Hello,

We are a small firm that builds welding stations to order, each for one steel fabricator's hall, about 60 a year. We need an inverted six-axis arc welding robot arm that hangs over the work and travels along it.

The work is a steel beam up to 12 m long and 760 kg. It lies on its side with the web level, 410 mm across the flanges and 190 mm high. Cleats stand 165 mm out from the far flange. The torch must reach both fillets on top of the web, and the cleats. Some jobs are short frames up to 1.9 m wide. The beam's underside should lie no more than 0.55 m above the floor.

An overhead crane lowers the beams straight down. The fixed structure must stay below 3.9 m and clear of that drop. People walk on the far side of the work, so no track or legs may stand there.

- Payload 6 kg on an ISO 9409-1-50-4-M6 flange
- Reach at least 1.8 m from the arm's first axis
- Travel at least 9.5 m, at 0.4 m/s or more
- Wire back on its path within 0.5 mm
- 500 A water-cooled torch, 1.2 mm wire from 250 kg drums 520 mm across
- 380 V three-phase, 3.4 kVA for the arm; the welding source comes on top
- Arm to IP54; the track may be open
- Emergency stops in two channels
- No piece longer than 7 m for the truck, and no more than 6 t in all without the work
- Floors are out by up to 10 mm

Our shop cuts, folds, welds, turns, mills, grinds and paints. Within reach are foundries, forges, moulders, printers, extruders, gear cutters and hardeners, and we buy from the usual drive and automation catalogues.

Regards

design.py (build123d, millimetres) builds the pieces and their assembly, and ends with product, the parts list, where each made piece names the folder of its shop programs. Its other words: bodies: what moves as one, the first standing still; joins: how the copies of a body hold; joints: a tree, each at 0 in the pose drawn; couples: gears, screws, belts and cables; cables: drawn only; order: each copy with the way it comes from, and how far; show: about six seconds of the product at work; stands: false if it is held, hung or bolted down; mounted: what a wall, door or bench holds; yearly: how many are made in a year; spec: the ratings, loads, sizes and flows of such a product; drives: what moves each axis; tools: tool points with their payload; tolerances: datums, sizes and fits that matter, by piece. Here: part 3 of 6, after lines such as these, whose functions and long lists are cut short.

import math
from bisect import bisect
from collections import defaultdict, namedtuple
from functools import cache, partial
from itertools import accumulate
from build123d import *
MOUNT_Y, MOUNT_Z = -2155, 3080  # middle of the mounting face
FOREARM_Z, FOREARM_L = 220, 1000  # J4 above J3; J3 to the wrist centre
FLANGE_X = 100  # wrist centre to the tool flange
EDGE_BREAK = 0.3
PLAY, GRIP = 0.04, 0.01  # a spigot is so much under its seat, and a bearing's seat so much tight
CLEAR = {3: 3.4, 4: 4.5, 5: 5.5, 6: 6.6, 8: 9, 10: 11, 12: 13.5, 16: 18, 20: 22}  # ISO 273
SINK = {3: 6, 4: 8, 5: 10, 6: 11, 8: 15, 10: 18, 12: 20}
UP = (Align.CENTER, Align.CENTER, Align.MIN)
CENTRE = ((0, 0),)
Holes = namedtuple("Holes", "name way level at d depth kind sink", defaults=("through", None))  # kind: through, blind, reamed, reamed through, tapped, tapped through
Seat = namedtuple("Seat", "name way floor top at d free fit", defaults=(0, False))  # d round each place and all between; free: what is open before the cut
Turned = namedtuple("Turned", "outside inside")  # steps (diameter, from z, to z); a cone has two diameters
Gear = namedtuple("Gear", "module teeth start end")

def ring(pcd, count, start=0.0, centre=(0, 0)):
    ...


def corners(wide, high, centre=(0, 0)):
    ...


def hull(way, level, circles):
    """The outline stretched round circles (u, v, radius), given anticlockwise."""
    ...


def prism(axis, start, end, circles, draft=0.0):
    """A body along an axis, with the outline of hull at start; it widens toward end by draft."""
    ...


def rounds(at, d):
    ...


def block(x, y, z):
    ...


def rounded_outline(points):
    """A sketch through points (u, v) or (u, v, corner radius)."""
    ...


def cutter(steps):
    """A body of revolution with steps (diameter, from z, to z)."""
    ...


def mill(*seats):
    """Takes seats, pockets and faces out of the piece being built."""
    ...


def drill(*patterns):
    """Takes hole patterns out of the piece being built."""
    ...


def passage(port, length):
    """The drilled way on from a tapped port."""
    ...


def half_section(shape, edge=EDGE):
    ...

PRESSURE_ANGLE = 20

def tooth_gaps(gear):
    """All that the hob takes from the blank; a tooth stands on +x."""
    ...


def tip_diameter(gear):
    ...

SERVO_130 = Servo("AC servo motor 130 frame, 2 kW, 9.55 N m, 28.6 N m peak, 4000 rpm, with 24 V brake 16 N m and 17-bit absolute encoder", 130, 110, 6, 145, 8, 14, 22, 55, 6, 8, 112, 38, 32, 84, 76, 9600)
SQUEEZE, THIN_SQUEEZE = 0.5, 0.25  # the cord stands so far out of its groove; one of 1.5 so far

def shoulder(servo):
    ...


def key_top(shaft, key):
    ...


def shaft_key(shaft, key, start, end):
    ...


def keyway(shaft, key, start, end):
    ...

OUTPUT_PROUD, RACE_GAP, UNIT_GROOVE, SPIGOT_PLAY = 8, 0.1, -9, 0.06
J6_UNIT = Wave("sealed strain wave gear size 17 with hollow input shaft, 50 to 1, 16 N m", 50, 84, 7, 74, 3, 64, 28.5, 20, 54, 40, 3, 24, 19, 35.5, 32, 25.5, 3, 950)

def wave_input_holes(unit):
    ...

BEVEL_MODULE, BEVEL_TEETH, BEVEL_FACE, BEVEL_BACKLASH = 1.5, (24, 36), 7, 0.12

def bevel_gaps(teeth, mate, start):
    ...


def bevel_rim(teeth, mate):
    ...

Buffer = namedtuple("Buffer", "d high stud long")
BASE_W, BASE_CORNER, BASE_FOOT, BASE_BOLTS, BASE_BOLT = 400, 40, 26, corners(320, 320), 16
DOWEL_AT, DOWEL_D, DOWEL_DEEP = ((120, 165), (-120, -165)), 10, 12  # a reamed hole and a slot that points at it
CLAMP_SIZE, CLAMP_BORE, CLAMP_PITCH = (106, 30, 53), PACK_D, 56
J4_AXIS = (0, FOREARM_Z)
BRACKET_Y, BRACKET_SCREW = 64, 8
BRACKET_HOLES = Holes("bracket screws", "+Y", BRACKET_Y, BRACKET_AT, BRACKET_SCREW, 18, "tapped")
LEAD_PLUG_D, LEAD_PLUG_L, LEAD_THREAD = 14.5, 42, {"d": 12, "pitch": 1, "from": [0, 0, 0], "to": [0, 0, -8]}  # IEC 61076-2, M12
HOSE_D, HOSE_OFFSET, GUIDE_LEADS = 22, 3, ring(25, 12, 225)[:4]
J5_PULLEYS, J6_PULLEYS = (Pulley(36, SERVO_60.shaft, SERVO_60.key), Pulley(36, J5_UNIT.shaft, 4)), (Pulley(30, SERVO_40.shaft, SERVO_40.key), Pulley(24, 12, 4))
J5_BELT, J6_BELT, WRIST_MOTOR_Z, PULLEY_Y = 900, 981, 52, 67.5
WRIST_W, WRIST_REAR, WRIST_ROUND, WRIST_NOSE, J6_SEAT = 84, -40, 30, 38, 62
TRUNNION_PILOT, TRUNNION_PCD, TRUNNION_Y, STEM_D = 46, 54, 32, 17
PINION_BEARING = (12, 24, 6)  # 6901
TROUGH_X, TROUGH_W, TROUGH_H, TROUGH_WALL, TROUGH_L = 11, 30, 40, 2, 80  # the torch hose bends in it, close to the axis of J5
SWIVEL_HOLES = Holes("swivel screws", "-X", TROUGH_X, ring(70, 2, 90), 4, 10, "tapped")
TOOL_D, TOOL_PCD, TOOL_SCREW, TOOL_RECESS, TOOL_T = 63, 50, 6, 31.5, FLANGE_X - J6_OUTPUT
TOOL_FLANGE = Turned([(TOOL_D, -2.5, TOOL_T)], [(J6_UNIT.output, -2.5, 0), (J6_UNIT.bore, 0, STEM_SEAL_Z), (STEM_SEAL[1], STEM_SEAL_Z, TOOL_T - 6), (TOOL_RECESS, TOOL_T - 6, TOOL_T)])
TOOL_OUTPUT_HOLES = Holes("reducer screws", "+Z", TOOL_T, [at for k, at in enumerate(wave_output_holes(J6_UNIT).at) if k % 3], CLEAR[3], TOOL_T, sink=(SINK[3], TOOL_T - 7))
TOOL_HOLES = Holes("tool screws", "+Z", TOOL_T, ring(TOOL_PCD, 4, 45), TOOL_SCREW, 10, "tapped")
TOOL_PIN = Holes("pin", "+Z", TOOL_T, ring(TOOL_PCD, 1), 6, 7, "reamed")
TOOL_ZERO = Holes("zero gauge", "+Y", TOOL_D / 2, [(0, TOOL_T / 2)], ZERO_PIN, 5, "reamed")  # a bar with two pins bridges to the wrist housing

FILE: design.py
def make_bevel_pinion():
    rim, shaft, end = bevel_rim(*BEVEL_TEETH), PINION_BEARING[0], PULLEY_Y + 20
    with BuildPart() as pinion:
        with BuildSketch(Plane.XZ):
            Polygon((0, rim[0][1]), *rim, (rim[-1][0], TRUNNION_Y - 1.5), (7.7, TRUNNION_Y - 1.5), (7.7, TRUNNION_Y), (shaft / 2, TRUNNION_Y), (shaft / 2, end), (0, end), align=None)
        revolve(axis=Axis.Z)
        add(bevel_gaps(*BEVEL_TEETH, 180 / BEVEL_TEETH[0]), mode=Mode.SUBTRACT)
        add(make_pinion_key(), mode=Mode.SUBTRACT)
    return pinion.part


def make_pinion_key():
    """DIN 6885 A"""
    top, wide = key_top(J6_PULLEYS[1].bore, J6_PULLEYS[1].key), J6_PULLEYS[1].key
    with BuildPart() as key:
        add(prism("X", top - wide, top, rounds([(0, PULLEY_Y + 5), (0, PULLEY_Y + 15)], wide)))
    return key.part


BEVEL_BACK, BEVEL_GRIP = J6_SEAT - J6_UNIT.length, 4


def make_bevel_wheel():
    rim, bore = bevel_rim(*BEVEL_TEETH[::-1]), J6_UNIT.bore / 2
    with BuildPart() as wheel:
        with BuildSketch(Plane.XZ):
            Polygon((bore, BEVEL_BACK - BEVEL_GRIP), (17, BEVEL_BACK - BEVEL_GRIP), (17, rim[0][1]), *rim, (rim[-1][0], BEVEL_BACK + 2), (J6_UNIT.input / 2, BEVEL_BACK + 2),
                    (J6_UNIT.input / 2, BEVEL_BACK), (bore, BEVEL_BACK), align=None)
        revolve(axis=Axis.Z)
        add(bevel_gaps(*BEVEL_TEETH[::-1], 0), mode=Mode.SUBTRACT)
        drill(Holes("input screws", "+Z", BEVEL_BACK, wave_input_holes(J6_UNIT).at, CLEAR[J6_UNIT.in_screw], BEVEL_GRIP))
    return wheel.part


def make_tool_flange():
    with BuildPart() as flange:
        revolve(half_section(TOOL_FLANGE), Axis.Z)
        drill(TOOL_OUTPUT_HOLES, TOOL_HOLES, TOOL_PIN, TOOL_ZERO)
    return flange.part


# ---------------------------------------------------------------- welding gear on the arm
MOUNT_D, MOUNT_L, MOUNT_GRIP = 96, 100, 11
MOUNT_HOLES = [Holes("torch screws", "+Z", MOUNT_L, ring(78, 4), 5, 12, "tapped"), Holes("bracket screws", "+Y", MOUNT_D / 2, corners(26, 36, (0, 62)), 5, 10, "tapped")]
TORCH_FLANGE, TORCH_BODY, TORCH_NECK, TORCH_BEND, TORCH_BEND_R, NOZZLE_L = 8, 195, 335, 45, 50, 55
# The neck bends across the seam and the tracker runs ahead along it: turned on its plate, with its window tilted, it sees the joint 35 before the wire.
TORCH_CLOCK, TRACKER_TURN, WINDOW_TILT = -90, 16, 15
TRACKER_SIZE, TRACKER_AT = (64, 84, 118), 398  # across, high, along; its front end from the wrist centre
TRACKER_POSE = Pos(0, 0, TRACKER_AT) * Rot(0, -TRACKER_TURN, 0) * Pos(0, 0, -TRACKER_SIZE[2])
TRACKER_HOLES = Holes("bracket screws", "-Y", 0, corners(26, 60, (0, TRACKER_SIZE[2] / 2)), 5, 10, "tapped")
TRACKER_PLATE_T, SWIVEL_FLANGE, SWIVEL_SEAT, SWIVEL_SEAL = 6, 4, TROUGH_X - TROUGH_WALL, (19, 1.5)
# The coupling's turning half rides on the stem alone and floats along it. The torch's flexible tail turns it, so the torch tilts or gives back with its mount
SWIVEL_SOCKET_D, SWIVEL_SOCKET_L, STEM_IN, STEM_FLOAT, LINER_D = 30, 60, 36, 8, 5  # the last is the way for the wire's liner
TAIL_BORE, TAIL_DEEP, TAIL_OUT, NIPPLE_L = 40, 130, 14, 12
SOCKET_FACE = -TAIL_OUT - NIPPLE_L
SOCKET_THREAD = Holes("tail", "+Z", SOCKET_FACE, CENTRE, 18, 10, "tapped")
# The hose is changed from the wrist: the coupling is crimped on it, and its other end is a pin no thicker than itself, which a draw cord leads through boot and grommets
FERRULE_L, HOSE_PIN_D, HOSE_PIN_L = (10, 25), 18, 40


def make_collision_mount():
    with BuildPart() as mount:
        steps = [(TOOL_RECESS - PLAY, -5, 0), (MOUNT_D - 10, 0, 22), (MOUNT_D - 2, 22, MOUNT_L)]
        revolve(half_section(Turned(steps, [(STEM_D + 2, -5, 6), (TAIL_BORE, 6, MOUNT_L)]), 1), Axis.Z)
        add(block((-22, 22), (MOUNT_D / 4, MOUNT_D / 2), (32, 92)))
        drill(Holes("flange screws", "+Z", MOUNT_L, TOOL_HOLES.at, CLEAR[TOOL_SCREW], MOUNT_L, sink=(SINK[TOOL_SCREW], MOUNT_L - MOUNT_GRIP)), *MOUNT_HOLES)
        add(prism("Z", -6, 0, rounds(TOOL_PIN.at, TOOL_PIN.d)))
    return mount.part


def nozzle_place():
    return Pos(0, -TORCH_BEND_R, TORCH_NECK) * Rot(TORCH_BEND, 0, 0) * Pos(0, TORCH_BEND_R, 0)


def make_torch():
    with BuildPart() as torch:
        steps = [(MOUNT_D - 4, 0, TORCH_FLANGE), (62, TORCH_FLANGE, 70), ((56, 50), 70, TORCH_BODY - 14), ((44, 30), TORCH_BODY - 14, TORCH_BODY), (20, TORCH_BODY, TORCH_NECK)]
        revolve(half_section(Turned(steps, None), 0), Axis.Z)
        revolve(Face(hull("+Z", TORCH_NECK, [(0, 0, 10)])), Axis((0, -TORCH_BEND_R, TORCH_NECK), (1, 0, 0)), TORCH_BEND)
        with Locations(nozzle_place()):
            Cylinder(10, 15, align=UP)
        drill(Holes("flange", "+Z", TORCH_FLANGE, MOUNT_HOLES[0].at, CLEAR[5], TORCH_FLANGE), Holes("tail", "-Z", 0, CENTRE, TAIL_BORE, TAIL_DEEP))
    return torch.part


def make_torch_tail():
    with BuildPart() as tail:
        revolve(half_section(Turned([(HOSE_D, -TAIL_OUT, TAIL_DEEP)], [(LINER_D, -TAIL_OUT, TAIL_DEEP)])), Axis.Z)
    return tail.part


def make_tail_nipple():
    with BuildPart() as nipple:
        with BuildSketch(Plane.XY.offset(SOCKET_FACE)):
            RegularPolygon(12, 6, major_radius=False)
        extrude(amount=NIPPLE_L)
        add(prism("Z", SOCKET_FACE, SOCKET_FACE - SOCKET_THREAD.depth, rounds(CENTRE, SOCKET_THREAD.d)))
        drill(Holes("liner", "+Z", -TAIL_OUT, CENTRE, LINER_D, NIPPLE_L + SOCKET_THREAD.depth))
    return nipple.part


def make_nozzle():
    with BuildPart() as nozzle:
        revolve(half_section(Turned([(26, 0, 35), ((26, 19), 35, NOZZLE_L)], [(20, 0, 15), (0, 15, 17), ((21, 15), 17, NOZZLE_L)]), 0), Axis.Z)
        add(prism("Z", 16, NOZZLE_L - 2, rounds(CENTRE, 8)))  # contact tip
        add(prism("Z", 16, NOZZLE_L + 15, rounds(CENTRE, 1.2)))  # wire
    return nozzle.part


def make_swivel():
    """The rotary coupling's fixed half. It takes the hose on the axis of J6, so that the wire runs straight; its stem reaches through the flange."""
    far, (bore, cord) = SWIVEL_HOLES.at[0][1], SWIVEL_SEAL
    length, heel = FLANGE_X + MOUNT_L + SOCKET_FACE - SWIVEL_SOCKET_L + STEM_IN - SWIVEL_SEAT, SWIVEL_FLANGE + FERRULE_L[0]
    with BuildPart() as swivel:
        add(prism("Z", -SWIVEL_FLANGE, 0, [(-6, 0, 6), (0, -far, 5), (6, 0, 6), (0, far, 5)]))
        revolve(half_section(Turned([(HOSE_D + 1, -heel, -SWIVEL_FLANGE), (25, -SWIVEL_FLANGE, 0), (STEM_D, 0, length - 4), ((STEM_D, STEM_D - 2), length - 4, length)], None), 0), Axis.Z)
        revolve(half_section(Turned([(bore + 2.4 * cord, THIN_SQUEEZE - cord, 0)], [(bore - 0.4 * cord, THIN_SQUEEZE - cord, 0)]), 0), Axis.Z, mode=Mode.SUBTRACT)
        drill(Holes("flange", "+Z", 0, SWIVEL_HOLES.at, CLEAR[SWIVEL_HOLES.d], SWIVEL_FLANGE), Holes("liner", "+Z", length, CENTRE, LINER_D, length + heel))
    return swivel.part


def make_swivel_socket():
    """The turning half, screwed on the torch's tail. Its contact bands and seals, which pass current, gas and water from the stem, are left out."""
    mouth = SOCKET_FACE - SWIVEL_SOCKET_L
    floor = mouth + STEM_IN + STEM_FLOAT
    with BuildPart() as socket:
        revolve(half_section(Turned([(SWIVEL_SOCKET_D, mouth, SOCKET_FACE)], [(STEM_D + PLAY, mouth, floor), (LINER_D, floor, SOCKET_FACE)])), Axis.Z)
        drill(SOCKET_THREAD)
    return socket.part


def make_hose_pin():
    nose = 10 - HOSE_PIN_L
    steps = [((10, HOSE_PIN_D - PLAY), -HOSE_PIN_L, nose), (HOSE_PIN_D - PLAY, nose, 0), (HOSE_D, 0, FERRULE_L[1])]
    with BuildPart() as pin:
        revolve(half_section(Turned(steps, [(LINER_D, -HOSE_PIN_L, FERRULE_L[1])])), Axis.Z)
    return pin.part


def make_tracker():
    wide, high, long = TRACKER_SIZE
    with BuildPart() as tracker:
        extrude(Plane.YZ * rounded_outline([(0, -50), (34, -50, 6), (high, 10, 8), (high, long, 8), (0, long)]), wide / 2, both=True)
        chamfer(tracker.faces().filter_by(Axis.X).edges(), 2)
        sunk = 3 + (high - 20) * math.tan(math.radians(WINDOW_TILT))
        extrude(Plane.YZ * rounded_outline([(10, long), (10, long - sunk), (high - 10, long - 3), (high - 10, long)]), 22, both=True, mode=Mode.SUBTRACT)  # spatter window
        drill(TRACKER_HOLES, *(Holes("lid screws", way, x, corners(50, 70, (42, 66)), 8, 2) for way, x in (("+X", wide / 2), ("-X", -wide / 2))))
    return tracker.part


TRACKER_PLATE_HOLES = [*((u, FLANGE_X + v) for u, v in MOUNT_HOLES[1].at), *((at.X, at.Z) for at in ((TRACKER_POSE * Pos(u, 0, v)).position for u, v in TRACKER_HOLES.at))]


def make_tracker_plate():
    outer = [TRACKER_PLATE_HOLES[k] for k in (0, 1, 5, 6, 7, 3)]
    with BuildPart() as plate:
        with BuildSketch():
            add(Face(hull("+Z", 0, rounds(outer, 22))))
            with Locations(*TRACKER_PLATE_HOLES):
                Circle(CLEAR[5] / 2 + 0.25, mode=Mode.SUBTRACT)
        extrude(amount=TRACKER_PLATE_T)
    return plate.part


BRACKET_T, BRACKET_BEND, SHELF_Z, SHELF_X, SHELF_Y = 6, 6, 148, (-292, -72), -52
SHELF_KNEE = SHELF_Z - BRACKET_T - BRACKET_BEND
BRACKET_OUTLINE = [(SHELF_X[1], SHELF_KNEE), (SHELF_X[0], SHELF_KNEE), (SHELF_X[0], 78, 10), (-150, 66, 30), (-100, -2, 10), (-68, 4, 10), (-54, 42, 20), (-24, 62, 10), (-24, 90, 10), (SHELF_X[1], 120, 10)]
FEEDER_X, FEEDER_SPLIT, FEEDER_Y, FEEDER_TOP = (-310, -62), -138, (-62, 84), 292
FEEDER_INLETS = (J4_AXIS, (44, 186), (-36, 262))  # wire in, gas in, and the pack's gas out to the valve
PACK_INLET, CONNECTOR_L = (-38, FOREARM_Z + CLAMP_PITCH / 2), 24
CONNECTOR_D = 38
HOSE_PIN_SEAT = Holes("hose pin", "+X", FEEDER_X[1] + CONNECTOR_L, [J4_AXIS], HOSE_PIN_D, HOSE_PIN_L + 1)
HOSE_PIN_CLAMP = Holes("clamp screw", "+Z", FOREARM_Z + CONNECTOR_D / 2, [(FEEDER_X[1] + CONNECTOR_L / 2, 0)], 6, 12, "tapped through")
FEEDER_HOLES = Holes("bracket screws", "-Z", SHELF_Z, [(-276, -30), (-276, 30), (-152, -30), (-152, 30)], 6, 12, "tapped")
FEEDER_DRIVE_HOLES = FEEDER_HOLES._replace(at=[(-100, -30), (-100, 30)])
JUNCTION_X, JUNCTION_Y, JUNCTION_Z = (-262, -166), (-58, BRACKET_Y), (84, 134)
JUNCTION_HOLES = Holes("bracket screws", "+Y", BRACKET_Y, [(-222, 120), (-180, 96)], 5, 10, "tapped")
JUNCTION_SOCKETS = Holes("J4's sockets", "+X", JUNCTION_X[1], [(22, 116), (44, 116)], LEAD_THREAD["d"], 1 - LEAD_THREAD["to"][2], "blind")
VALVE_AT, VALVE_SIZE, VALVE_INLET = (-272, 104), (64, 30, 32), 30
VALVE_Y = BRACKET_Y + BRACKET_T + VALVE_SIZE[1] / 2
VALVE_HOLES = Holes("bracket screws", "-Y", BRACKET_Y + BRACKET_T, [(VALVE_AT[0] - 10, VALVE_AT[1] + v) for v in (-9, 9)], 4, 8, "tapped")


def make_feeder_bracket():
    bend_y = BRACKET_Y - BRACKET_BEND
    with BuildPart() as bracket:
        web = extrude(Plane.XZ.offset(-BRACKET_Y - BRACKET_T) * rounded_outline(BRACKET_OUTLINE), BRACKET_T)
        revolve(web.faces().sort_by(Axis.Z)[-1], Axis((0, bend_y, SHELF_KNEE), (1, 0, 0)), 90)
        extrude(Pos(0, 0, SHELF_Z - BRACKET_T) * rounded_outline([(SHELF_X[0], bend_y), (SHELF_X[0], SHELF_Y, 10), (SHELF_X[1], SHELF_Y, 10), (SHELF_X[1], bend_y)]), BRACKET_T)
        drill(*(Holes(h.name, "+Y", BRACKET_Y + BRACKET_T, h.at, CLEAR[h.d], BRACKET_T) for h in (BRACKET_HOLES, JUNCTION_HOLES, VALVE_HOLES)))
        drill(Holes("feeder screws", "+Z", SHELF_Z, FEEDER_HOLES.at + FEEDER_DRIVE_HOLES.at, CLEAR[FEEDER_HOLES.d], BRACKET_T))
    return bracket.part


def make_wire_feeder():
    with BuildPart() as case:
        add(block((FEEDER_X[0], FEEDER_SPLIT), FEEDER_Y, (SHELF_Z, FEEDER_TOP)))
        fillet(case.edges().filter_by(Axis.X), 10)
        add(prism("Y", FEEDER_Y[1] - 4, FEEDER_Y[1], rounds(corners(84, 40, (-215, FOREARM_Z)), 16)), mode=Mode.SUBTRACT)  # window over the four rolls
        for at in corners(44, 26, (-215, FOREARM_Z)):
            add(prism("Y", FEEDER_Y[1] - 4, FEEDER_Y[1] - 1, rounds([at], 24)))
        for at in FEEDER_INLETS:
            add(prism("X", FEEDER_X[0] - 18, FEEDER_X[0], rounds([at], 22)))
        drill(FEEDER_HOLES)
    return case.part


def make_feeder_drive():
    with BuildPart() as drive:
        add(block((FEEDER_SPLIT, FEEDER_X[1]), FEEDER_Y, (SHELF_Z, FEEDER_TOP - 12)))
        fillet(drive.edges().filter_by(Axis.X), 10)
        add([prism("X", FEEDER_X[1], FEEDER_X[1] + CONNECTOR_L, rounds([at], CONNECTOR_D)) for at in (J4_AXIS, PACK_INLET)])  # connectors of torch hose and hose pack
        drill(FEEDER_DRIVE_HOLES, HOSE_PIN_SEAT, HOSE_PIN_CLAMP)
    return drive.part


def make_junction_box():
    with BuildPart() as box:
        add(block(JUNCTION_X, JUNCTION_Y, JUNCTION_Z))
        fillet(box.edges().filter_by(Axis.Y), 6)
        drill(JUNCTION_HOLES, JUNCTION_SOCKETS)
    return box.part


def make_gas_valve():
    long, deep, high = VALVE_SIZE
    x, z, y = *VALVE_AT, BRACKET_Y + BRACKET_T
    with BuildPart() as valve:
        add(block((x - long / 2, x + long / 2), (y, y + deep), (z - high / 2, z + high / 2)))
        fillet(valve.edges().filter_by(Axis.X), 3)
        add(prism("X", x - long / 2 - VALVE_INLET, x - long / 2, rounds([(VALVE_Y, z)], 22)))
        drill(VALVE_HOLES)
    return valve.part

# ---------------------------------------------------------------- column and boom
def flat(outline, thick, openings=(), drilled=(), broken=False):
    """A plate on z = 0: its outline, round openings (place, diameter) that are cut with it, and drilled holes. broken: its cut edges are chamfered on both faces."""
    with BuildPart() as plate:
        with BuildSketch():
            add(rounded_outline(outline))
            for at, d in openings:
                with Locations(at):
                    Circle(d / 2, mode=Mode.SUBTRACT)
        extrude(amount=thick)
        if broken:
            chamfer(plate.faces().filter_by(Plane.XY).edges(), EDGE_BREAK)
        drill(*drilled)
    return plate.part


def oblong(u, v, radius=None):
    return [(a, b, radius) if radius else (a, b) for a, b in ((u[0], v[0]), (u[1], v[0]), (u[1], v[1]), (u[0], v[1]))]


def sawn_box(wide, high, wall, length):
    """EN 10210 hollow section along x, standing on z = 0."""
    with BuildPart() as bar:
        with BuildSketch(Plane.YZ):
            with Locations((0, high / 2)):
                RectangleRounded(wide, high, 2 * wall)
                RectangleRounded(wide - 2 * wall, high - 2 * wall, wall, mode=Mode.SUBTRACT)
        extrude(amount=length)
        chamfer(bar.faces().filter_by(Plane.YZ).edges(), EDGE_BREAK)
    return bar.part


FOOT_T, BEAM_SIZE, BEAM_WALL, GUIDE_H, CARRIAGE_T = 12, 200, 12, 52, 25
BEAM_TOP = FOOT_T + BEAM_SIZE
# The straightened weldments are up to 3 out, and no mill of the shop is long enough to clean them up. So the seat strips are levelled within 0.2 on a bedding of
# steel-filled epoxy and then ground in one setting, and the carriage is bedded on its blocks as they stand on the guides. The screws clamp the bedding
SEAT_BEDDING, SEAT_BLANK, SEAT_T, BLOCK_BEDDING = 4, 10, 9.5, 3.5
SEAT_TOP = BEAM_TOP + SEAT_BEDDING + SEAT_T
CARRIAGE_Z = SEAT_TOP + GUIDE_H + BLOCK_BEDDING
CARRIAGE_TOP = CARRIAGE_Z + CARRIAGE_T
WIDTH, COLUMN_T, COLUMN_Y, COLUMN_FOOT_T, FLANGE_T, PAD_T = 360, 12, (-180, 220), 25, 20, 24.5
COLUMN_LOW, COLUMN_KNEE, COLUMN_NECK, FOOT_FLARE, HEAD_FLARE = CARRIAGE_TOP + COLUMN_FOOT_T, 790, 2530, 15, 28
BOOM_LOW, BOOM_DEEP, BOOM_T, BOOM_Y, BOOM_SPLICE = MOUNT_Z + PAD_T, 255, 10, (-2340, 780), -1630
COLUMN_TOP, BOOM_TOP = BOOM_LOW - 2 * FLANGE_T, BOOM_LOW + BOOM_DEEP
COLUMN_IN, BOOM_IN = (-WIDTH / 2 + COLUMN_T, WIDTH / 2 - COLUMN_T), (-WIDTH / 2 + BOOM_T, WIDTH / 2 - BOOM_T)
FOOT_TOE = COLUMN_Y[0] - (COLUMN_KNEE - COLUMN_LOW) * math.tan(math.radians(FOOT_FLARE))
HEAD_NOSE = COLUMN_Y[0] - (COLUMN_TOP - COLUMN_NECK) * math.tan(math.radians(HEAD_FLARE))
FRONT_BEND = 12
FRONT_TANGENT = FRONT_BEND * math.tan(math.radians(FOOT_FLARE / 2))
FRONT_LEG = (COLUMN_KNEE - COLUMN_LOW - COLUMN_T * math.sin(math.radians(FOOT_FLARE))) / math.cos(math.radians(FOOT_FLARE)) - FRONT_TANGENT
HEAD_FRONT_L = (COLUMN_TOP - COLUMN_NECK - COLUMN_T * math.sin(math.radians(HEAD_FLARE))) / math.cos(math.radians(HEAD_FLARE))
HEAD_EYE, BOOM_EYE, EYE_D, CABLE_WAY, CABLE_IN, CABLE_OUT = (60, 2915), (-1720, BOOM_LOW + 85), 110, 160, (0, 520), (0, -1520)
COLUMN_BULKHEADS, BOOM_BULKHEADS = (COLUMN_KNEE + 30, 1660, COLUMN_NECK - 30), (-1980, -1100, -440, 200)
FOOT_BOLTS, FOOT_BOLT = [(x, y) for x in (-212, 212) for y in (-320, -130, 60, 250)], 20
FLANGE_W, FLANGE_Y, FLANGE_BOLT, GUSSET = 460, (-490, 290), 16, (44, 90, 10)
FLANGE_BOLTS = [(x, FLANGE_Y[0] + 40 + 175 * k) for x in (-207, 207) for k in range(5)]
GUSSET_Y = [FLANGE_Y[0] + 127 + 175 * k for k in range(4)]
COLUMN_FOOT_HOLES = Holes("bolts", "+Z", COLUMN_FOOT_T, FOOT_BOLTS, CLEAR[FOOT_BOLT], COLUMN_FOOT_T)
HEAD_FLANGE_HOLES = Holes("bolts", "+Z", FLANGE_T, FLANGE_BOLTS, FLANGE_BOLT, FLANGE_T, "tapped through")
BOOM_FLANGE_HOLES = Holes("bolts", "+Z", FLANGE_T, FLANGE_BOLTS, CLEAR[FLANGE_BOLT], FLANGE_T)
PAD_SIZE, PAD_BLANK = (WIDTH + 16, 380), 25  # ground flat as a blank, not faced on the welded boom; the arm is shimmed level
PAD_HOLES = [Holes("arm bolts", "-Z", 0, BASE_BOLTS, BASE_BOLT, PAD_T, "tapped through"), Holes("dowels", "-Z", 0, [(-v, -u) for u, v in DOWEL_AT], DOWEL_D, PAD_T, "reamed through")]
ROD_D, ROD_WALL, ROD_L, ROD_AT, ROD_TURN, POST_D, POST_H, ROD_Z = 25, 2, 880, (-125, -540), 167, 50, 85, 52
CLIP_X, CLIP_Z, CONDUIT_D = ROD_L - 25, -21, 10
LIFTING_Y, LIFTING_D, EYE_CABLES = (-615, 630), 32, (18, -18)  # holes for slinging the boom; the arm's two cables in its eye
POST_HOLE = Holes("rod", "+X", POST_D / 2, [(0, ROD_Z)], ROD_D, POST_D)
HANGER_AT, HANGER_L, HANGER_TURN, HANGER_BOSS = (60, -1385), 150, -90, 23  # grips the conduit under the boom; degrees from the rail; from the clip's middle to the top of its boss
HANGER_HOLE = Holes("hanger", "+Z", BOOM_T, [HANGER_AT], 8, BOOM_T, "tapped through")
HANGER_THREAD = Holes("rod", "+Z", HANGER_BOSS, CENTRE, HANGER_HOLE.d, 10, "tapped")
TIP_HOLES = [((-1850, BOOM_LOW + BOOM_DEEP / 2), LIFTING_D), ((BOOM_EYE[0], BOOM_TOP - 75), 14)]
SLING_Z, SLING_EYE, SLING_R = 2080, 32, 32  # the column's two lifting lugs: height, from the front to the eye, and round the eye


def make_column_side():
    return flat([(FOOT_TOE, COLUMN_LOW), (COLUMN_Y[1], COLUMN_LOW), (COLUMN_Y[1], COLUMN_NECK), (COLUMN_Y[0], COLUMN_NECK), (COLUMN_Y[0], COLUMN_KNEE, FRONT_BEND)], COLUMN_T, broken=True)


def make_head_side():
    return flat([(COLUMN_Y[0], COLUMN_NECK), (COLUMN_Y[1], COLUMN_NECK), (COLUMN_Y[1], COLUMN_TOP), (HEAD_NOSE, COLUMN_TOP)], COLUMN_T, [(HEAD_EYE, EYE_D)], broken=True)


def make_column_back():
    return flat(oblong(COLUMN_IN, (COLUMN_LOW, COLUMN_NECK)), COLUMN_T, [(CABLE_IN, EYE_D)])


def make_head_back():
    return flat(oblong(COLUMN_IN, (COLUMN_NECK, COLUMN_TOP)), COLUMN_T)


def make_column_front():
    bend = Axis((0, COLUMN_Y[0] - FRONT_BEND, COLUMN_KNEE + FRONT_TANGENT), (-1, 0, 0))
    with BuildPart() as plate:
        upright = add(block(COLUMN_IN, (COLUMN_Y[0], COLUMN_Y[0] + COLUMN_T), (bend.position.Z, COLUMN_NECK)))
        end = upright.faces().sort_by(Axis.Z)[0]
        revolve(end, bend, FOOT_FLARE)
        extrude(end.rotate(bend, FOOT_FLARE), FRONT_LEG)
    return plate.part


def make_head_front():
    return flat(oblong(COLUMN_IN, (0, HEAD_FRONT_L)), COLUMN_T)


def make_column_bulkhead():
    return flat(oblong(COLUMN_IN, (COLUMN_Y[0] + COLUMN_T, COLUMN_Y[1] - COLUMN_T), 15), BOOM_T, [((0, 0), CABLE_WAY)])


def make_column_foot():
    return flat(oblong((-245, 245), (-370, 290), 20), COLUMN_FOOT_T, drilled=[COLUMN_FOOT_HOLES], broken=True)


def make_head_flange():
    return flat(oblong((-FLANGE_W / 2 - 6, FLANGE_W / 2 + 6), FLANGE_Y, 15), FLANGE_T, [((0, 0), CABLE_WAY)], [HEAD_FLANGE_HOLES], broken=True)


def make_boom_flange():
    return flat(oblong((-FLANGE_W / 2 - 6, FLANGE_W / 2 + 6), FLANGE_Y, 15), FLANGE_T, [((0, 0), CABLE_WAY)], [BOOM_FLANGE_HOLES], broken=True)


def make_gusset():
    wide, high, thick = GUSSET
    return flat([(0, 0), (wide, 0), (wide, 12), (12, high), (0, high)], thick)


def make_lifting_lug():
    nose = -SLING_EYE - SLING_R
    return flat([(0, -SLING_R - 8), (0, SLING_R + 8), (nose, SLING_R - 2, SLING_R - 4), (nose, 2 - SLING_R, SLING_R - 4)], COLUMN_T, [((-SLING_EYE, 0), LIFTING_D)])


def make_boom_side():
    return flat(oblong((BOOM_SPLICE, BOOM_Y[1] - BOOM_T), (BOOM_LOW, BOOM_TOP)), BOOM_T, [((y, BOOM_LOW + BOOM_DEEP / 2), LIFTING_D) for y in LIFTING_Y], broken=True)


def make_boom_tip_side():
    return flat(oblong((BOOM_Y[0] + BOOM_T, BOOM_SPLICE), (BOOM_LOW, BOOM_TOP)), BOOM_T, [(BOOM_EYE, EYE_D), *TIP_HOLES], broken=True)


def make_boom_top():
    return flat(oblong(BOOM_IN, (BOOM_SPLICE, BOOM_Y[1] - BOOM_T)), BOOM_T)


def make_boom_bottom():
    return flat(oblong(BOOM_IN, (BOOM_SPLICE, BOOM_Y[1] - BOOM_T)), BOOM_T, [((0, 0), CABLE_WAY), (CABLE_OUT, EYE_D)], [HANGER_HOLE])


def make_boom_tip_chord():
    return flat(oblong(BOOM_IN, (BOOM_Y[0] + BOOM_T, BOOM_SPLICE)), BOOM_T)


def make_boom_end():
    return flat(oblong((-WIDTH / 2, WIDTH / 2), (BOOM_LOW, BOOM_TOP)), BOOM_T, broken=True)


def make_boom_bulkhead():
    return flat(oblong(BOOM_IN, (BOOM_LOW + BOOM_T, BOOM_TOP - BOOM_T), 15), BOOM_T, [((0, BOOM_LOW + BOOM_DEEP / 2), CABLE_WAY)])


def make_arm_pad():
    with BuildPart() as pad:
        with BuildSketch():
            RectangleRounded(*PAD_SIZE, 30)
        extrude(amount=PAD_T)
        chamfer(pad.faces().sort_by(Axis.Z)[-1].edges(), EDGE_BREAK)
        drill(*PAD_HOLES)
    return pad.part


def make_rod_post():
    with BuildPart() as post:
        Cylinder(POST_D / 2, POST_H, align=UP)
        drill(POST_HOLE)
    return post.part


def make_conduit_rod():
    with BuildPart() as rod:
        with BuildSketch(Plane.YZ):
            Circle(ROD_D / 2)
            Circle(ROD_D / 2 - ROD_WALL, mode=Mode.SUBTRACT)
        extrude(amount=ROD_L)
        chamfer(rod.faces().filter_by(Plane.YZ).edges(), EDGE_BREAK)
    return rod.part


def make_tube_plug():
    with BuildPart() as plug:
        revolve(half_section(Turned([(ROD_D - 2 * ROD_WALL + PLAY, -12, 0), (ROD_D, 0, 4)], None), 1), Axis.Z)
    return plug.part


def make_conduit_clip():
    with BuildPart() as clip:
        add(prism("X", -6, 6, [(0, 0, ROD_D / 2 + 3), (0, CLIP_Z - 3, 6)]))
        drill(Holes("rod", "+X", 6, CENTRE, ROD_D, 12), Holes("conduit", "+Y", 20, [(0, CLIP_Z)], CONDUIT_D, 40))
    return clip.part


def make_hanger_clip():
    with BuildPart() as clip:
        add(prism("X", -10, 10, rounds(CENTRE, CONDUIT_D + 9)))
        add(block((-10, 10), (-20, 20), (-2, 2)))
        add(prism("Z", 0, HANGER_BOSS, rounds(CENTRE, 13)))
        add([prism("Z", -5, 2, rounds([(0, side * 15)], 8)) for side in (1, -1)])  # closing screws
        drill(Holes("conduit", "+X", 10, CENTRE, CONDUIT_D, 20), HANGER_THREAD)
    return clip.part


def make_grommet(panel, grips=(), sleeve=0):
    """For an eye in a plate on z = 0. grips: (place, diameter) of each hose that a sleeve on its web holds."""
    lip, rim = 3, EYE_D + 14
    with BuildPart() as grommet:
        revolve(half_section(Turned([(rim, -lip, 0), (EYE_D, 0, panel), (rim, panel, panel + lip)], [(EYE_D - 12, -lip, panel + lip)]), 1), Axis.Z)
        if grips:
            add([prism("Z", 0, lip, rounds(CENTRE, EYE_D - 8)), *(prism("Z", lip, sleeve, rounds([at], d + 2 * lip)) for at, d in grips)])
            drill(*(Holes("hose", "+Z", sleeve, [at], d, sleeve) for at, d in grips))
    return grommet.part


# ---------------------------------------------------------------- rail
GUIDE_PITCH, GUIDE_SCREW, GUIDE_W, GUIDE_TOP, GUIDE_GRIP = 105, 12, 45, 36, 19  # size 45, low series
BEAM_HOLES = 57
BEAM_L = BEAM_HOLES * GUIDE_PITCH
RAIL_X = (-2500, -2500 + 2 * BEAM_L)
RAIL_MIDDLE, RAIL_W = -100, 1270
BEAM_Y = [RAIL_MIDDLE + side * (RAIL_W - BEAM_SIZE) / 2 for side in (-1, 1)]
GUIDE_OUT, RACK_IN = 45, 55  # from the middle of a beam
GUIDE_Y = [BEAM_Y[0] - GUIDE_OUT, BEAM_Y[1] + GUIDE_OUT]
RACK_MODULE, RACK_W, RACK_BACK, RACK_SCREW, RACK_GRIP = 3, 29, 10, 8, 20
RACK_PITCH_Y = BEAM_Y[0] + RACK_IN - RACK_BACK + RACK_W - RACK_MODULE
COVER_T, COVER_BEND, COVER_Z, COVER_W, COVERS = 3, 40, (226, 330), 150, 3
COVER_L, COVER_SCREW_Z, COVER_HOLE_D = BEAM_L / COVERS, 240, 7
COVER_SCREWS_X = [COVER_L * k / 6 for k in (1, 3, 5)]
STAY_W, STAY_T, STAY_Z = 60, 8, (130, 276)  # three carry each cover
STAY_HOLE = Holes("cover screw", "-Y", -STAY_T, [(0, COVER_SCREW_Z)], 6, STAY_T, "tapped through")
GUIDE_HOLES = Holes("guide screws", "+Z", BEAM_SIZE, [(GUIDE_PITCH * (k + 0.5), -GUIDE_OUT) for k in range(BEAM_HOLES)], GUIDE_SCREW, BEAM_WALL, "tapped through")
RACK_HOLES = Holes("rack screws", "+Z", BEAM_SIZE, [(GUIDE_PITCH * (2 * k + 1), RACK_IN) for k in range(BEAM_HOLES // 2)], RACK_SCREW, BEAM_WALL, "tapped through")
GUIDE_SHOULDER, RACK_SHOULDER = GUIDE_W / 2 - GUIDE_OUT, RACK_IN - RACK_BACK
GUIDE_STRIP, RACK_STRIP, SEAT_FOOT = (-70, -10), (31, 66), BEAM_SIZE + SEAT_BEDDING  # across the beam
SHOULDER_BAR, SHOULDER_W = (8, 4), 7.7  # welded on each strip and ground with it: the datum of guide or rack
GUIDE_SEAT_HOLES, RACK_SEAT_HOLES = (Holes(holes.name, "+Z", SEAT_FOOT + SEAT_BLANK, holes.at, CLEAR[holes.d], SEAT_BLANK) for holes in (GUIDE_HOLES, RACK_HOLES))
SPLICE_SIZE, SPLICE_AT = (380, 130, 12), [*corners(100, 80), *corners(300, 80)]  # joins the bed's two halves
SPLICE_HOLES = Holes("splice screws", "+Y", BEAM_SIZE / 2, [(x % BEAM_L, BEAM_SIZE / 2 + z) for x, z in SPLICE_AT], 12, BEAM_WALL, "tapped through")
TIE_SIZE = (80, 40, 5)  # the ties lie on the feet
TIE_TOP = FOOT_T + TIE_SIZE[1]
TIE_X = [RAIL_X[0] + BEAM_L * (k + 0.5) / 5 for k in range(10)]
END_T, END_TOP, BUFFER_IN, RAIL_BUFFER_Z = 20, CARRIAGE_Z - 7, 150, 230
RAIL_BUFFER = Buffer(63, 50, 10, END_T)  # 200 J each; the carriage at full speed brings 275 J to the two
END_HOLE = Holes("buffer", "+Z", END_T, [(BUFFER_IN, RAIL_BUFFER_Z)], RAIL_BUFFER.stud, END_T, "tapped through")
# Each beam end has a welded cap. The end plate is bolted on it, and comes off for the blocks
BEAM_CAP_SIZE = BEAM_SIZE - 10
BEAM_CAP_HOLES = Holes("end bolts", "+Z", END_T, corners(120, 120), 16, END_T, "tapped through")
END_BOLT_HOLES = Holes("end bolts", "+Z", END_T, [(u, v + FOOT_T + BEAM_SIZE / 2) for u, v in BEAM_CAP_HOLES.at], CLEAR[BEAM_CAP_HOLES.d], END_T)
STRIKER_SIZE, STRIKER_X, OVERRUN = (25, 80, 90), (-700, 500), 35  # under the carriage; from the end of the travel to the buffers
RAIL_FOOT, JACK_L = (280, 340), 25
JACK_HOLES = Holes("levelling screws", "+Z", FOOT_T, corners(124, RAIL_FOOT[1] - 70)[::2], 12, FOOT_T, "tapped through")
DOG_SIZE, SENSOR_AT, SENSOR_D = (140, 25, 25), (0, 372), 18  # limit switch
DOG_ZERO = Holes("zero pin", "+Z", DOG_SIZE[2], CENTRE, DOWEL_D, DOG_SIZE[2], "reamed through")  # a pin through the carriage masters the rail here
CHAIN_Y, CHAIN_SIZE, CHAIN_PITCH, CHAIN_R = -330, (104, 64), 75, 125
LANE_W, LANE_H, LANE_T, LANE_BEND, LANE_L = 116, 113, 3, 3, 1870  # the chain's trough
LANE_X = [[TIE_X[4] - 2 - LANE_L * k for k in (3, 2, 1)], [TIE_X[4] + 300 + LANE_L * k for k in range(3)]]  # the cables leave between its two halves
LOWER_RUN = TIE_TOP + LANE_T + CHAIN_SIZE[1] / 2 - 1
GLIDE_SIZE, GLIDE_TOP = 22, LANE_T + CHAIN_SIZE[1] - 2  # beyond the fixed end the upper run glides on bars, level with the lower run's back
GLIDE_SLOT = 6  # the screws sit in slots, as the bars grow with warmth
GLIDE_HOLES = Holes("glide bar screws", "+Y", LANE_W / 2, [(k * LANE_L / 2.5, GLIDE_TOP - GLIDE_SIZE / 2) for k in (-1, 0, 1)], 6, 16, "tapped")


def make_rack_beam():
    bar = sawn_box(BEAM_SIZE, BEAM_SIZE, BEAM_WALL, BEAM_L)
    with BuildPart() as beam:
        add(bar)
        drill(GUIDE_HOLES, RACK_HOLES, SPLICE_HOLES)
    return beam.part


def make_plain_beam():
    bar = sawn_box(BEAM_SIZE, BEAM_SIZE, BEAM_WALL, BEAM_L)
    with BuildPart() as beam:
        add(bar)
        drill(GUIDE_HOLES, SPLICE_HOLES)
    return beam.part


def seat_span(edges, shoulder_y, holes):
    """From a strip's shoulder to its edge beyond the screws."""
    return sorted((shoulder_y, edges[holes.at[0][1] > shoulder_y]))


def seat_strip(edges, shoulder_y, holes):
    with BuildPart() as strip:
        add(block((0, BEAM_L), edges, (SEAT_FOOT, SEAT_FOOT + SEAT_BLANK)))
        add(block((0, BEAM_L), seat_span(edges, shoulder_y, holes), (SEAT_FOOT + SEAT_T, SEAT_FOOT + SEAT_BLANK)), mode=Mode.SUBTRACT)
        drill(holes)
    return strip.part


def make_seat_shoulder():
    """Its ground face lies on y = 0 and looks toward +y."""
    with BuildPart() as shoulder_bar:
        add(block((0, BEAM_L), (-SHOULDER_W, 0), (0, SHOULDER_BAR[1])))
    return shoulder_bar.part


def make_seat_bedding(edges, holes):
    with BuildPart() as bedding:
        add(block((0, BEAM_L), edges, (BEAM_SIZE, SEAT_FOOT)))
        drill(holes._replace(level=SEAT_FOOT, depth=SEAT_BEDDING))
    return bedding.part


def make_guide_seat():
    return seat_strip(GUIDE_STRIP, GUIDE_SHOULDER, GUIDE_SEAT_HOLES)


def make_rack_seat():
    return seat_strip(RACK_STRIP, RACK_SHOULDER, RACK_SEAT_HOLES)


def make_splice_plate():
    long, high, thick = SPLICE_SIZE
    return flat(oblong((-long / 2, long / 2), (-high / 2, high / 2), 10), thick, [(at, CLEAR[SPLICE_HOLES.d] + 1) for at in SPLICE_AT], broken=True)


def make_chain_trough():
    """Along x, about its middle."""
    inner, outer = LANE_W / 2, LANE_W / 2 + LANE_T
    wall = [(outer, 0, LANE_BEND + LANE_T), (outer, LANE_H), (inner, LANE_H), (inner, LANE_T, LANE_BEND)]
    with BuildPart() as trough:
        extrude(Plane.YZ * rounded_outline(wall + [(-y, *rest) for y, *rest in wall[::-1]]), LANE_L / 2, both=True)
        chamfer((trough.faces().filter_by(Plane.YZ) + trough.faces().group_by(Axis.Z)[-1]).edges().filter_by(lambda edge: edge.length > LANE_T + EDGE_BREAK), EDGE_BREAK)
        with BuildSketch(Plane.XZ):
            with Locations(*GLIDE_HOLES.at):
                SlotCenterToCenter(GLIDE_SLOT, CLEAR[GLIDE_HOLES.d])
        extrude(amount=outer, both=True, mode=Mode.SUBTRACT)
    return trough.part


def make_glide_bar():
    half, low = LANE_L / 2 - 2, GLIDE_TOP - GLIDE_SIZE
    end = [(half, low), (half, GLIDE_TOP - 6), (half - 30, GLIDE_TOP)]
    with BuildPart() as bar:
        extrude(Plane.XZ.offset(-LANE_W / 2) * rounded_outline(end + [(-x, z) for x, z in end[::-1]]), GLIDE_SIZE)
        drill(GLIDE_HOLES)
    return bar.part


def make_rail_tie():
    return sawn_box(*TIE_SIZE, RAIL_W - 2 * BEAM_SIZE)


def make_rail_foot():
    long, wide = RAIL_FOOT
    return flat(oblong((-long / 2, long / 2), (-wide / 2, wide / 2), 15), FOOT_T, [(at, CLEAR[16]) for at in corners(long - 70, wide - 70)], [JACK_HOLES], broken=True)


def make_end_plate():
    """x runs from the beam's middle toward the other beam."""
    half, ear = BEAM_SIZE / 2, BUFFER_IN + 45
    return flat([(-half, FOOT_T), (half + 10, FOOT_T), (ear, RAIL_BUFFER_Z - 50, 30), (ear, END_TOP, 30), (-half, END_TOP, 30)], END_T, drilled=[END_HOLE, END_BOLT_HOLES], broken=True)


def make_beam_cap():
    span = (-BEAM_CAP_SIZE / 2, BEAM_CAP_SIZE / 2)
    return flat(oblong(span, span, 19), END_T, drilled=[BEAM_CAP_HOLES])


def make_striker():
    with BuildPart() as striker:
        Box(*STRIKER_SIZE, align=UP)
    return striker.part


def make_cover_stay():
    with BuildPart() as stay:
        add(block((-STAY_W / 2, STAY_W / 2), (-STAY_T, 0), STAY_Z))
        drill(STAY_HOLE)
    return stay.part


def make_limit_dog():
    with BuildPart() as dog:
        Box(*DOG_SIZE, align=UP)
        drill(DOG_ZERO)
    return dog.part


def make_rail_cover():
    """Its inner face lies on y = 0, and it reaches over toward +y."""
    inner, outer = COVER_BEND, COVER_BEND + COVER_T
    section = [(0, COVER_Z[0]), (0, COVER_Z[1] - COVER_T, inner), (COVER_W, COVER_Z[1] - COVER_T), (COVER_W, COVER_Z[1]), (-COVER_T, COVER_Z[1], outer), (-COVER_T, COVER_Z[0])]
    with BuildPart() as cover:
        extrude(Plane.YZ.offset(0.5) * rounded_outline(section), COVER_L - 1)
        cut = cover.faces().filter_by(Plane.YZ) + [cover.faces().sort_by(Axis.Z)[0], cover.faces().sort_by(Axis.Y)[-1]]
        chamfer(cut.edges().filter_by(lambda edge: edge.length > COVER_T + EDGE_BREAK), EDGE_BREAK)
        drill(Holes("screws", "-Y", -COVER_T, [(x, COVER_SCREW_Z) for x in COVER_SCREWS_X], COVER_HOLE_D, COVER_T))
    return cover.part


def guide_section(play=0.0):
    half, waist = GUIDE_W / 2 + play, GUIDE_W / 2 - 5 + play
    side = [(half, 0), (half, 12 + play), (waist, 17 + play), (waist, 24 - play), (half, 29 - play), (half, GUIDE_TOP + play)]
    return Plane.YZ * rounded_outline(side + [(-y, z) for y, z in side[::-1]])


def make_guide():
    with BuildPart() as guide:
        extrude(Pos(1, 0) * guide_section(), 2 * BEAM_L - 2)
        drill(Holes("screws", "+Z", GUIDE_TOP, [(GUIDE_PITCH * (k + 0.5), 0) for k in range(2 * BEAM_HOLES)], 14, GUIDE_TOP, sink=(SINK[GUIDE_SCREW], GUIDE_TOP - GUIDE_GRIP)))
    return guide.part


BLOCK_SIZE, BLOCK_X = (140, 86), (-630, -100, 430)
BLOCK_HOLES = Holes("carriage screws", "+Z", GUIDE_H, corners(60, 60), 10, 18, "tapped")
BLOCK_PORT = Holes("oil port", "+Z", GUIDE_H, [(55, 0)], 4, GUIDE_H - GUIDE_TOP)  # fed from above, through the carriage plate


def make_guide_block():
    with BuildPart() as runner:
        add(block((-BLOCK_SIZE[0] / 2, BLOCK_SIZE[0] / 2), (-BLOCK_SIZE[1] / 2, BLOCK_SIZE[1] / 2), (9.5, GUIDE_H)))
        extrude(guide_section(0.05), BLOCK_SIZE[0], both=True, mode=Mode.SUBTRACT)
        drill(BLOCK_HOLES, BLOCK_PORT)
    return runner.part


def make_block_bedding():
    with BuildPart() as bedding:
        Box(*BLOCK_SIZE, BLOCK_BEDDING, align=UP)
        drill(Holes("screws", "+Z", BLOCK_BEDDING, BLOCK_HOLES.at, CLEAR[BLOCK_HOLES.d], BLOCK_BEDDING), BLOCK_PORT._replace(level=BLOCK_BEDDING, depth=BLOCK_BEDDING))
    return bedding.part


def make_rack():
    """Along x, with its pitch line on y = 0 and its teeth toward +y."""
    pitch, lean = math.pi * RACK_MODULE, math.tan(math.radians(PRESSURE_ANGLE))
    tip, root, count = RACK_MODULE, -1.25 * RACK_MODULE, int(2 * BEAM_L / pitch) - 1
    tooth = [(-pitch / 4 + root * lean, root), (-pitch / 4 + tip * lean, tip), (pitch / 4 - tip * lean, tip), (pitch / 4 - root * lean, root)]
    edge = [(x + pitch * (k + 1), y) for k in range(count) for x, y in tooth]
    back = tip - RACK_W
    at = [(n * BEAM_L + x, back + RACK_BACK) for n in range(2) for x, _ in RACK_HOLES.at]
    bore = cutter([(CLEAR[RACK_SCREW], 0, RACK_GRIP), (SINK[RACK_SCREW], RACK_GRIP, RACK_W)])
    with BuildPart() as rack:
        extrude(Face(Wire.make_polygon([(edge[0][0], back), (edge[-1][0], back), *edge[::-1]])), RACK_W, dir=(0, 0, 1), clean=False)
        add([Pos(place) * bore for place in at], mode=Mode.SUBTRACT, clean=False)
    return rack.part


# ---------------------------------------------------------------- carriage
CARRIAGE_X, CARRIAGE_Y, RIB_SIZE, RIB_X, RIB_L = (-760, 560), (-720, 520), (100, 100, 6), (-130, 130), 820
RAIL_PINION = Gear(RACK_MODULE, 32, 36, 64)
DRIVE_AT = (RAIL_X[0] + 207 * math.pi * RACK_MODULE, RACK_PITCH_Y + RACK_MODULE * RAIL_PINION.teeth / 2)
DRIVE_T, DRIVE_PILOT, DRIVE_PCD, DRIVE_SCREW, DRIVE_BOLT, DRIVE_SHAFT, DRIVE_KEY, DRIVE_SHOULDER = 12, 130, 165, 10, 12, 40, 12, 30
DRIVE_TOP = CARRIAGE_TOP + DRIVE_T
DRIVE_BOLTS = corners(200, 70, (0, 25))
GEARBOX_W, GEARBOX_H, GEARBOX_RATIO, GEARBOX_FLANGE, GEARBOX_JOURNAL, GEARBOX_SUN = 142, 170, 20, 15, 55, 100  # its nose, with the output bearing, reaches down into the carriage plate
GEARBOX_REACH = DRIVE_SHOULDER + RAIL_PINION.end - 1
GEARBOX_HOLES = Holes("motor screws", "+Z", GEARBOX_H, ring(SERVO_130.pcd, 4, 45), SERVO_130.screw, 14, "tapped")
GEARBOX_END = Holes("shaft end", "-Z", -GEARBOX_REACH, CENTRE, 16, 36, "tapped")
RAIL_PINION_BLANK = Turned([(70, 0, RAIL_PINION.start), (tip_diameter(RAIL_PINION), RAIL_PINION.start, RAIL_PINION.end)], [(DRIVE_SHAFT, 0, RAIL_PINION.end)])
GEARBOX_FEET = Holes("flange screws", "-Z", 0, ring(DRIVE_PCD, 4, 45), DRIVE_SCREW, GEARBOX_FLANGE, "tapped through")
DRIVE_HOLES = Holes("gearbox screws", "+Z", DRIVE_T, GEARBOX_FEET.at, CLEAR[DRIVE_SCREW], DRIVE_T)
DRIVE_SEAT = Seat("gearbox pilot", "+Z", 0, DRIVE_T, CENTRE, DRIVE_PILOT, DRIVE_PILOT - 3, True)
# The oiler feeds a distributor, which meters oil to the six blocks and to a felt pinion on the rack
FELT_PINION, FELT_AXLE, FELT_Z = Gear(RACK_MODULE, 20, 0, 26), 12, SEAT_TOP + 2
FELT_AT = (DRIVE_AT[0] + 20 * math.pi * RACK_MODULE, RACK_PITCH_Y + RACK_MODULE * FELT_PINION.teeth / 2)
OIL_PORTS = Holes("oil ports", "+Z", CARRIAGE_T, [(x + BLOCK_PORT.at[0][0], y) for y in GUIDE_Y for x in BLOCK_X], 6, 9, "tapped")
FELT_PORT = OIL_PORTS._replace(level=CARRIAGE_TOP - FELT_Z, at=CENTRE)
OIL_LINE, FITTING_MOUTH, FITTING_STUD = 4, (16, 0, 10), 6
DISTRIBUTOR_AT, DISTRIBUTOR_SIZE, CELL_BOX_AT, CELL_BOX_SIZE = (-274, -450), (110, 30, 30), (-560, -130), (90, 30, 25)  # the cell keeps the rail's encoder counting
DISTRIBUTOR_HOLES, CELL_BOX_HOLES = (Holes("unit screws", "+Z", CARRIAGE_T, ring(size[0] - 16, 2, 0, at), 5, 13, "tapped") for at, size in ((DISTRIBUTOR_AT, DISTRIBUTOR_SIZE), (CELL_BOX_AT, CELL_BOX_SIZE)))
SENSOR_HOLE = Holes("limit switch", "+Z", CARRIAGE_T, [SENSOR_AT], SENSOR_D, CARRIAGE_T, "tapped through")
CARRIAGE_HOLES = [Holes("block screws", "+Z", CARRIAGE_T, [(x + u, y + v) for x in BLOCK_X for y in GUIDE_Y for u, v in BLOCK_HOLES.at], CLEAR[BLOCK_HOLES.d], CARRIAGE_T),
                  Holes("column bolts", "+Z", CARRIAGE_T, FOOT_BOLTS, FOOT_BOLT, CARRIAGE_T, "tapped through"),
                  Holes("drive bolts", "+Z", CARRIAGE_T, [(DRIVE_AT[0] + u, DRIVE_AT[1] + v) for u, v in DRIVE_BOLTS], DRIVE_BOLT, CARRIAGE_T, "tapped through"),
                  SENSOR_HOLE, Holes("zero pin", "+Z", CARRIAGE_T, [(-150, SENSOR_AT[1])], DOG_ZERO.d, CARRIAGE_T, "reamed through"),
                  Holes("felt pinion", "+Z", CARRIAGE_T, [FELT_AT], FELT_AXLE, CARRIAGE_T, "tapped through"), passage(OIL_PORTS, CARRIAGE_T), OIL_PORTS, DISTRIBUTOR_HOLES, CELL_BOX_HOLES]
TRAY_T, TRAY_BEND = 4, 4
TRAY_KNEE = TRAY_T + TRAY_BEND
GUARD_W, GUARD_H, GUARD_LIP, GUARD_EAR = 168, 88, -6, (-41, 24)
DECK_X, DECK_Y, DECK_RIM, DECK_BEAM_Y, DECK_BEAM_X = (390, 1510), (-600, 300), (145, 205, 120), (-330, 180), (300, 1490)  # rim: front, its raised end, the others
DECK_Z, RIM_SLOT, RIM_SLOT_PITCH, RIM_SLOT_AT = CARRIAGE_TOP + RIB_SIZE[1], (65, 18, 65), 55, (130, 148)  # three slots in the raised end: length, width, slant
DRUM_AT, DRUM_D, DRUM_H, HOOD_H, DRUM_TRAY, DRUM_RIM = (-850, 290), 520, 820, 330, 560, 105
DRUM_BEAM, DRUM_BEAM_X, DRUM_BEAM_Y = (100, 200, 6), (-1110, -300), (110, 275)
DRUM_Z = CARRIAGE_TOP + DRUM_BEAM[1]
ARCH_T, ARCH_Y, ARCH_TOP, SHELF_T = 10, (-395, -255), 545, 6
ARCH = [(-700, CARRIAGE_TOP), (-575, CARRIAGE_TOP), (-575, 460, 40), (-660, ARCH_TOP, 40), (-930, ARCH_TOP), (-930, 505), (-780, 490, 60), (-700, 430, 60)]
CHAIN_Z, CHAIN_LINKS, CHAIN_SAG = 360, (13, 5, 60), 1.7  # links in the upper run, the bend and the lower run; degrees a link
CHAIN_X = (-690, -590)
CHAIN_HOLES = Holes("chain screws", "+Z", SHELF_T, [(-640, CHAIN_Y + v) for v in (-24, 24)], 6, SHELF_T, "tapped through")
CHAIN_ENDS = [Pos(0, 0, CHAIN_Z - SHELF_T), Pos(TIE_X[4] - CHAIN_X[0], 0, TIE_TOP)]  # its anchors on the carriage and on the bed
CLEANER_AT, CLEANER_POST, OILER_AT, STAND_T = (-1155, -670), 110, (-720, CHAIN_Y), 10  # the arm reaches the reamer, nozzle upright, with 70 to spare
STAND = [(-680, -420, 15), (-680, -240, 15), (-1060, -240, 40), (-1235, -600, 40), (-1235, -750, 15), (-1075, -750, 40), (-880, -420, 40)]
CLEANER_HOLES, OILER_HOLES = Holes("feet", "-Z", 0, corners(70, 70), 8, 14, "tapped"), Holes("feet", "-Z", 0, ring(50, 2, 90), 6, 12, "tapped")


def make_carriage_plate():
    with BuildPart() as plate:
        with BuildSketch():
            add(rounded_outline(oblong(CARRIAGE_X, CARRIAGE_Y, 10)))
            with Locations(DRIVE_AT):
                RectangleRounded(GEARBOX_W + 6, GEARBOX_W + 6, 12, mode=Mode.SUBTRACT)
        extrude(amount=CARRIAGE_T)
        chamfer(plate.faces().filter_by(Plane.XY).edges(), EDGE_BREAK)
        drill(*CARRIAGE_HOLES)
    return plate.part


def make_carriage_rib():
    return sawn_box(*RIB_SIZE, RIB_L)


def make_deck_beam():
    return sawn_box(*RIB_SIZE, DECK_BEAM_X[1] - DECK_BEAM_X[0])


def make_drum_beam():
    return sawn_box(*DRUM_BEAM, DRUM_BEAM_X[1] - DRUM_BEAM_X[0])


def drive_plate_blank():
    with BuildSketch() as blank:
        add(rounded_outline(oblong((-125, 125), (-74, 90), 12)))
        with Locations(*DRIVE_BOLTS):
            SlotCenterToCenter(6, CLEAR[DRIVE_BOLT], rotation=90, mode=Mode.SUBTRACT)  # sets the backlash
        Circle(DRIVE_SEAT.free / 2, mode=Mode.SUBTRACT)
    return blank.sketch


def make_drive_plate():
    with BuildPart() as plate:
        extrude(drive_plate_blank(), DRIVE_T)
        mill(DRIVE_SEAT)
        drill(DRIVE_HOLES)
    return plate.part


def make_rail_pinion():
    with BuildPart() as gear:
        revolve(half_section(RAIL_PINION_BLANK), Axis.Z)
        extrude(tooth_gaps(RAIL_PINION), RAIL_PINION.end - RAIL_PINION.start, dir=(0, 0, 1), mode=Mode.SUBTRACT)
        add(keyway(DRIVE_SHAFT, DRIVE_KEY, 0, RAIL_PINION.end), mode=Mode.SUBTRACT)
    return gear.part


def make_gearbox():
    with BuildPart() as case:
        revolve(half_section(Turned([(DRIVE_PILOT - PLAY, 2 - DRIVE_SHOULDER, 0), (GEARBOX_W - 2, 0, 70), (GEARBOX_W - 10, 70, 76), (GEARBOX_W - 2, 76, 110), (GEARBOX_W - 22, 110, GEARBOX_H - 20)], None)), Axis.Z)
        extrude(rounded_outline(oblong((-GEARBOX_W / 2, GEARBOX_W / 2), (-GEARBOX_W / 2, GEARBOX_W / 2), 10)), GEARBOX_FLANGE)
        extrude(Pos(0, 0, GEARBOX_H - 20) * rounded_outline(oblong((-SERVO_130.frame / 2, SERVO_130.frame / 2), (-SERVO_130.frame / 2, SERVO_130.frame / 2), 16)), 20)
        add(prism("Z", GEARBOX_H - 8, GEARBOX_H, rounds(CENTRE, SERVO_130.pilot)), mode=Mode.SUBTRACT)
        Hole(GEARBOX_JOURNAL / 2 + RACE_GAP)
        drill(GEARBOX_FEET, GEARBOX_HOLES)
    return case.part


def make_gearbox_output():
    with BuildPart() as shaft:
        revolve(half_section(Turned([(DRIVE_SHAFT, -GEARBOX_REACH, -DRIVE_SHOULDER), (GEARBOX_JOURNAL, -DRIVE_SHOULDER, GEARBOX_SUN)], None)), Axis.Z)
        add(shaft_key(DRIVE_SHAFT, DRIVE_KEY, 4 - GEARBOX_REACH, -DRIVE_SHOULDER - 6))
        drill(GEARBOX_END)
    return shaft.part


def make_gearbox_input():
    """Sun gear and clamping hub, from the shoulder of the motor's shaft."""
    length = GEARBOX_H - shoulder(SERVO_130) - GEARBOX_SUN - RACE_GAP
    with BuildPart() as hub:
        revolve(half_section(Turned([(GEARBOX_JOURNAL, 0, length)], [(SERVO_130.shaft, 0, length - 10), (0, length - 10, length)])), Axis.Z)
        add(keyway(SERVO_130.shaft, SERVO_130.key, 0, length - 10), mode=Mode.SUBTRACT)
    return hub.part


def make_felt_pinion():
    with BuildPart() as gear:
        Cylinder(tip_diameter(FELT_PINION) / 2, FELT_PINION.end, align=UP)
        extrude(tooth_gaps(FELT_PINION), FELT_PINION.end, dir=(0, 0, 1), mode=Mode.SUBTRACT)
        Hole(FELT_AXLE / 2 + RACE_GAP)
    return gear.part


def make_felt_axle():
    top, under = FELT_PINION.end + 2 * RACE_GAP, CARRIAGE_Z - FELT_Z
    with BuildPart() as axle:
        revolve(half_section(Turned([(20, -3, -RACE_GAP), (FELT_AXLE, -RACE_GAP, top), (20, top, under), (FELT_AXLE, under, FELT_PORT.level)], None)), Axis.Z)
        drill(FELT_PORT, Holes("oil way", "+Z", FELT_PORT.level, CENTRE, 3, FELT_PORT.level - 10), Holes("outlet", "+X", FELT_AXLE / 2, [(0, top / 2)], 2, FELT_AXLE))
    return axle.part


def make_oil_fitting():
    reach, _, high = FITTING_MOUTH
    with BuildPart() as fitting:
        with BuildSketch():
            RegularPolygon(5.5, 6, major_radius=False)
        extrude(amount=4)
        revolve(half_section(Turned([(OIL_PORTS.d, -FITTING_STUD, 0), (10, 0, high + 5)], None)), Axis.Z)
        add(prism("X", 0, reach, rounds([(0, high)], 9)))
    return fitting.part


def screwed_box(size, screws):
    with BuildPart() as box:
        Box(*size, align=UP)
        fillet(box.edges().filter_by(Axis.Z), 3)
        drill(Holes("screws", "+Z", size[2], ring(math.dist(*screws.at), 2), CLEAR[screws.d], size[2]))
    return box.part


def make_limit_switch():
    with BuildPart() as switch:
        Cylinder(SENSOR_D / 2, 75, align=UP)
    return switch.part


def tray_layout(x, y, front, rest):
    """The flat floor, and each rim's place (x along its bend, y outward) with its outline; heights count from the floor's underside."""
    (long, wide), middle, rims = (x[1] - x[0], y[1] - y[0]), Pos(sum(x) / 2, sum(y) / 2), []
    for turn, half, out in ((180, long / 2, wide / 2), (0, long / 2, wide / 2), (90, wide / 2, long / 2), (-90, wide / 2, long / 2)):
        half -= TRAY_KNEE + TRAY_T
        top = front(half) if front and turn == 180 else [(half, rest, 15), (-half, rest, 15)]
        rims.append((middle * Rot(0, 0, turn) * Pos(0, out - TRAY_KNEE), [(-half, TRAY_KNEE), (half, TRAY_KNEE), *top]))
    return rounded_outline(oblong((x[0] + TRAY_KNEE, x[1] - TRAY_KNEE), (y[0] + TRAY_KNEE, y[1] - TRAY_KNEE))), rims


def deck_front(half):
    low, high, _ = DECK_RIM
    return [(half, low, 15), (280 - half, low, 20), (235 - half, high, 20), (-half, high, 15)]


def rim_slots():
    """In the plane of the deck's front rim."""
    long, wide, slant = RIM_SLOT
    with BuildSketch() as slots:
        with Locations((RIM_SLOT_AT[0] - (DECK_X[1] - DECK_X[0]) / 2, RIM_SLOT_AT[1])), GridLocations(RIM_SLOT_PITCH, 0, 3, 1):
            SlotOverall(long, wide, rotation=-slant)
    return slots.sketch


def deck_layout():
    floor, rims = tray_layout(DECK_X, DECK_Y, deck_front, DECK_RIM[2])
    holes = [hull("+Z", 0, [(x + u, y + v, CLEAR[feet.d] / 2)]) for (x, y), feet in ((WELDER_AT, COOLER_FEET), (CABINET_AT, CABINET_FEET)) for u, v in feet.at]
    return Face(floor.outer_wire(), holes), rims


def drum_deck_layout():
    span = (-DRUM_TRAY / 2, DRUM_TRAY / 2)
    return tray_layout(span, span, None, DRUM_RIM)
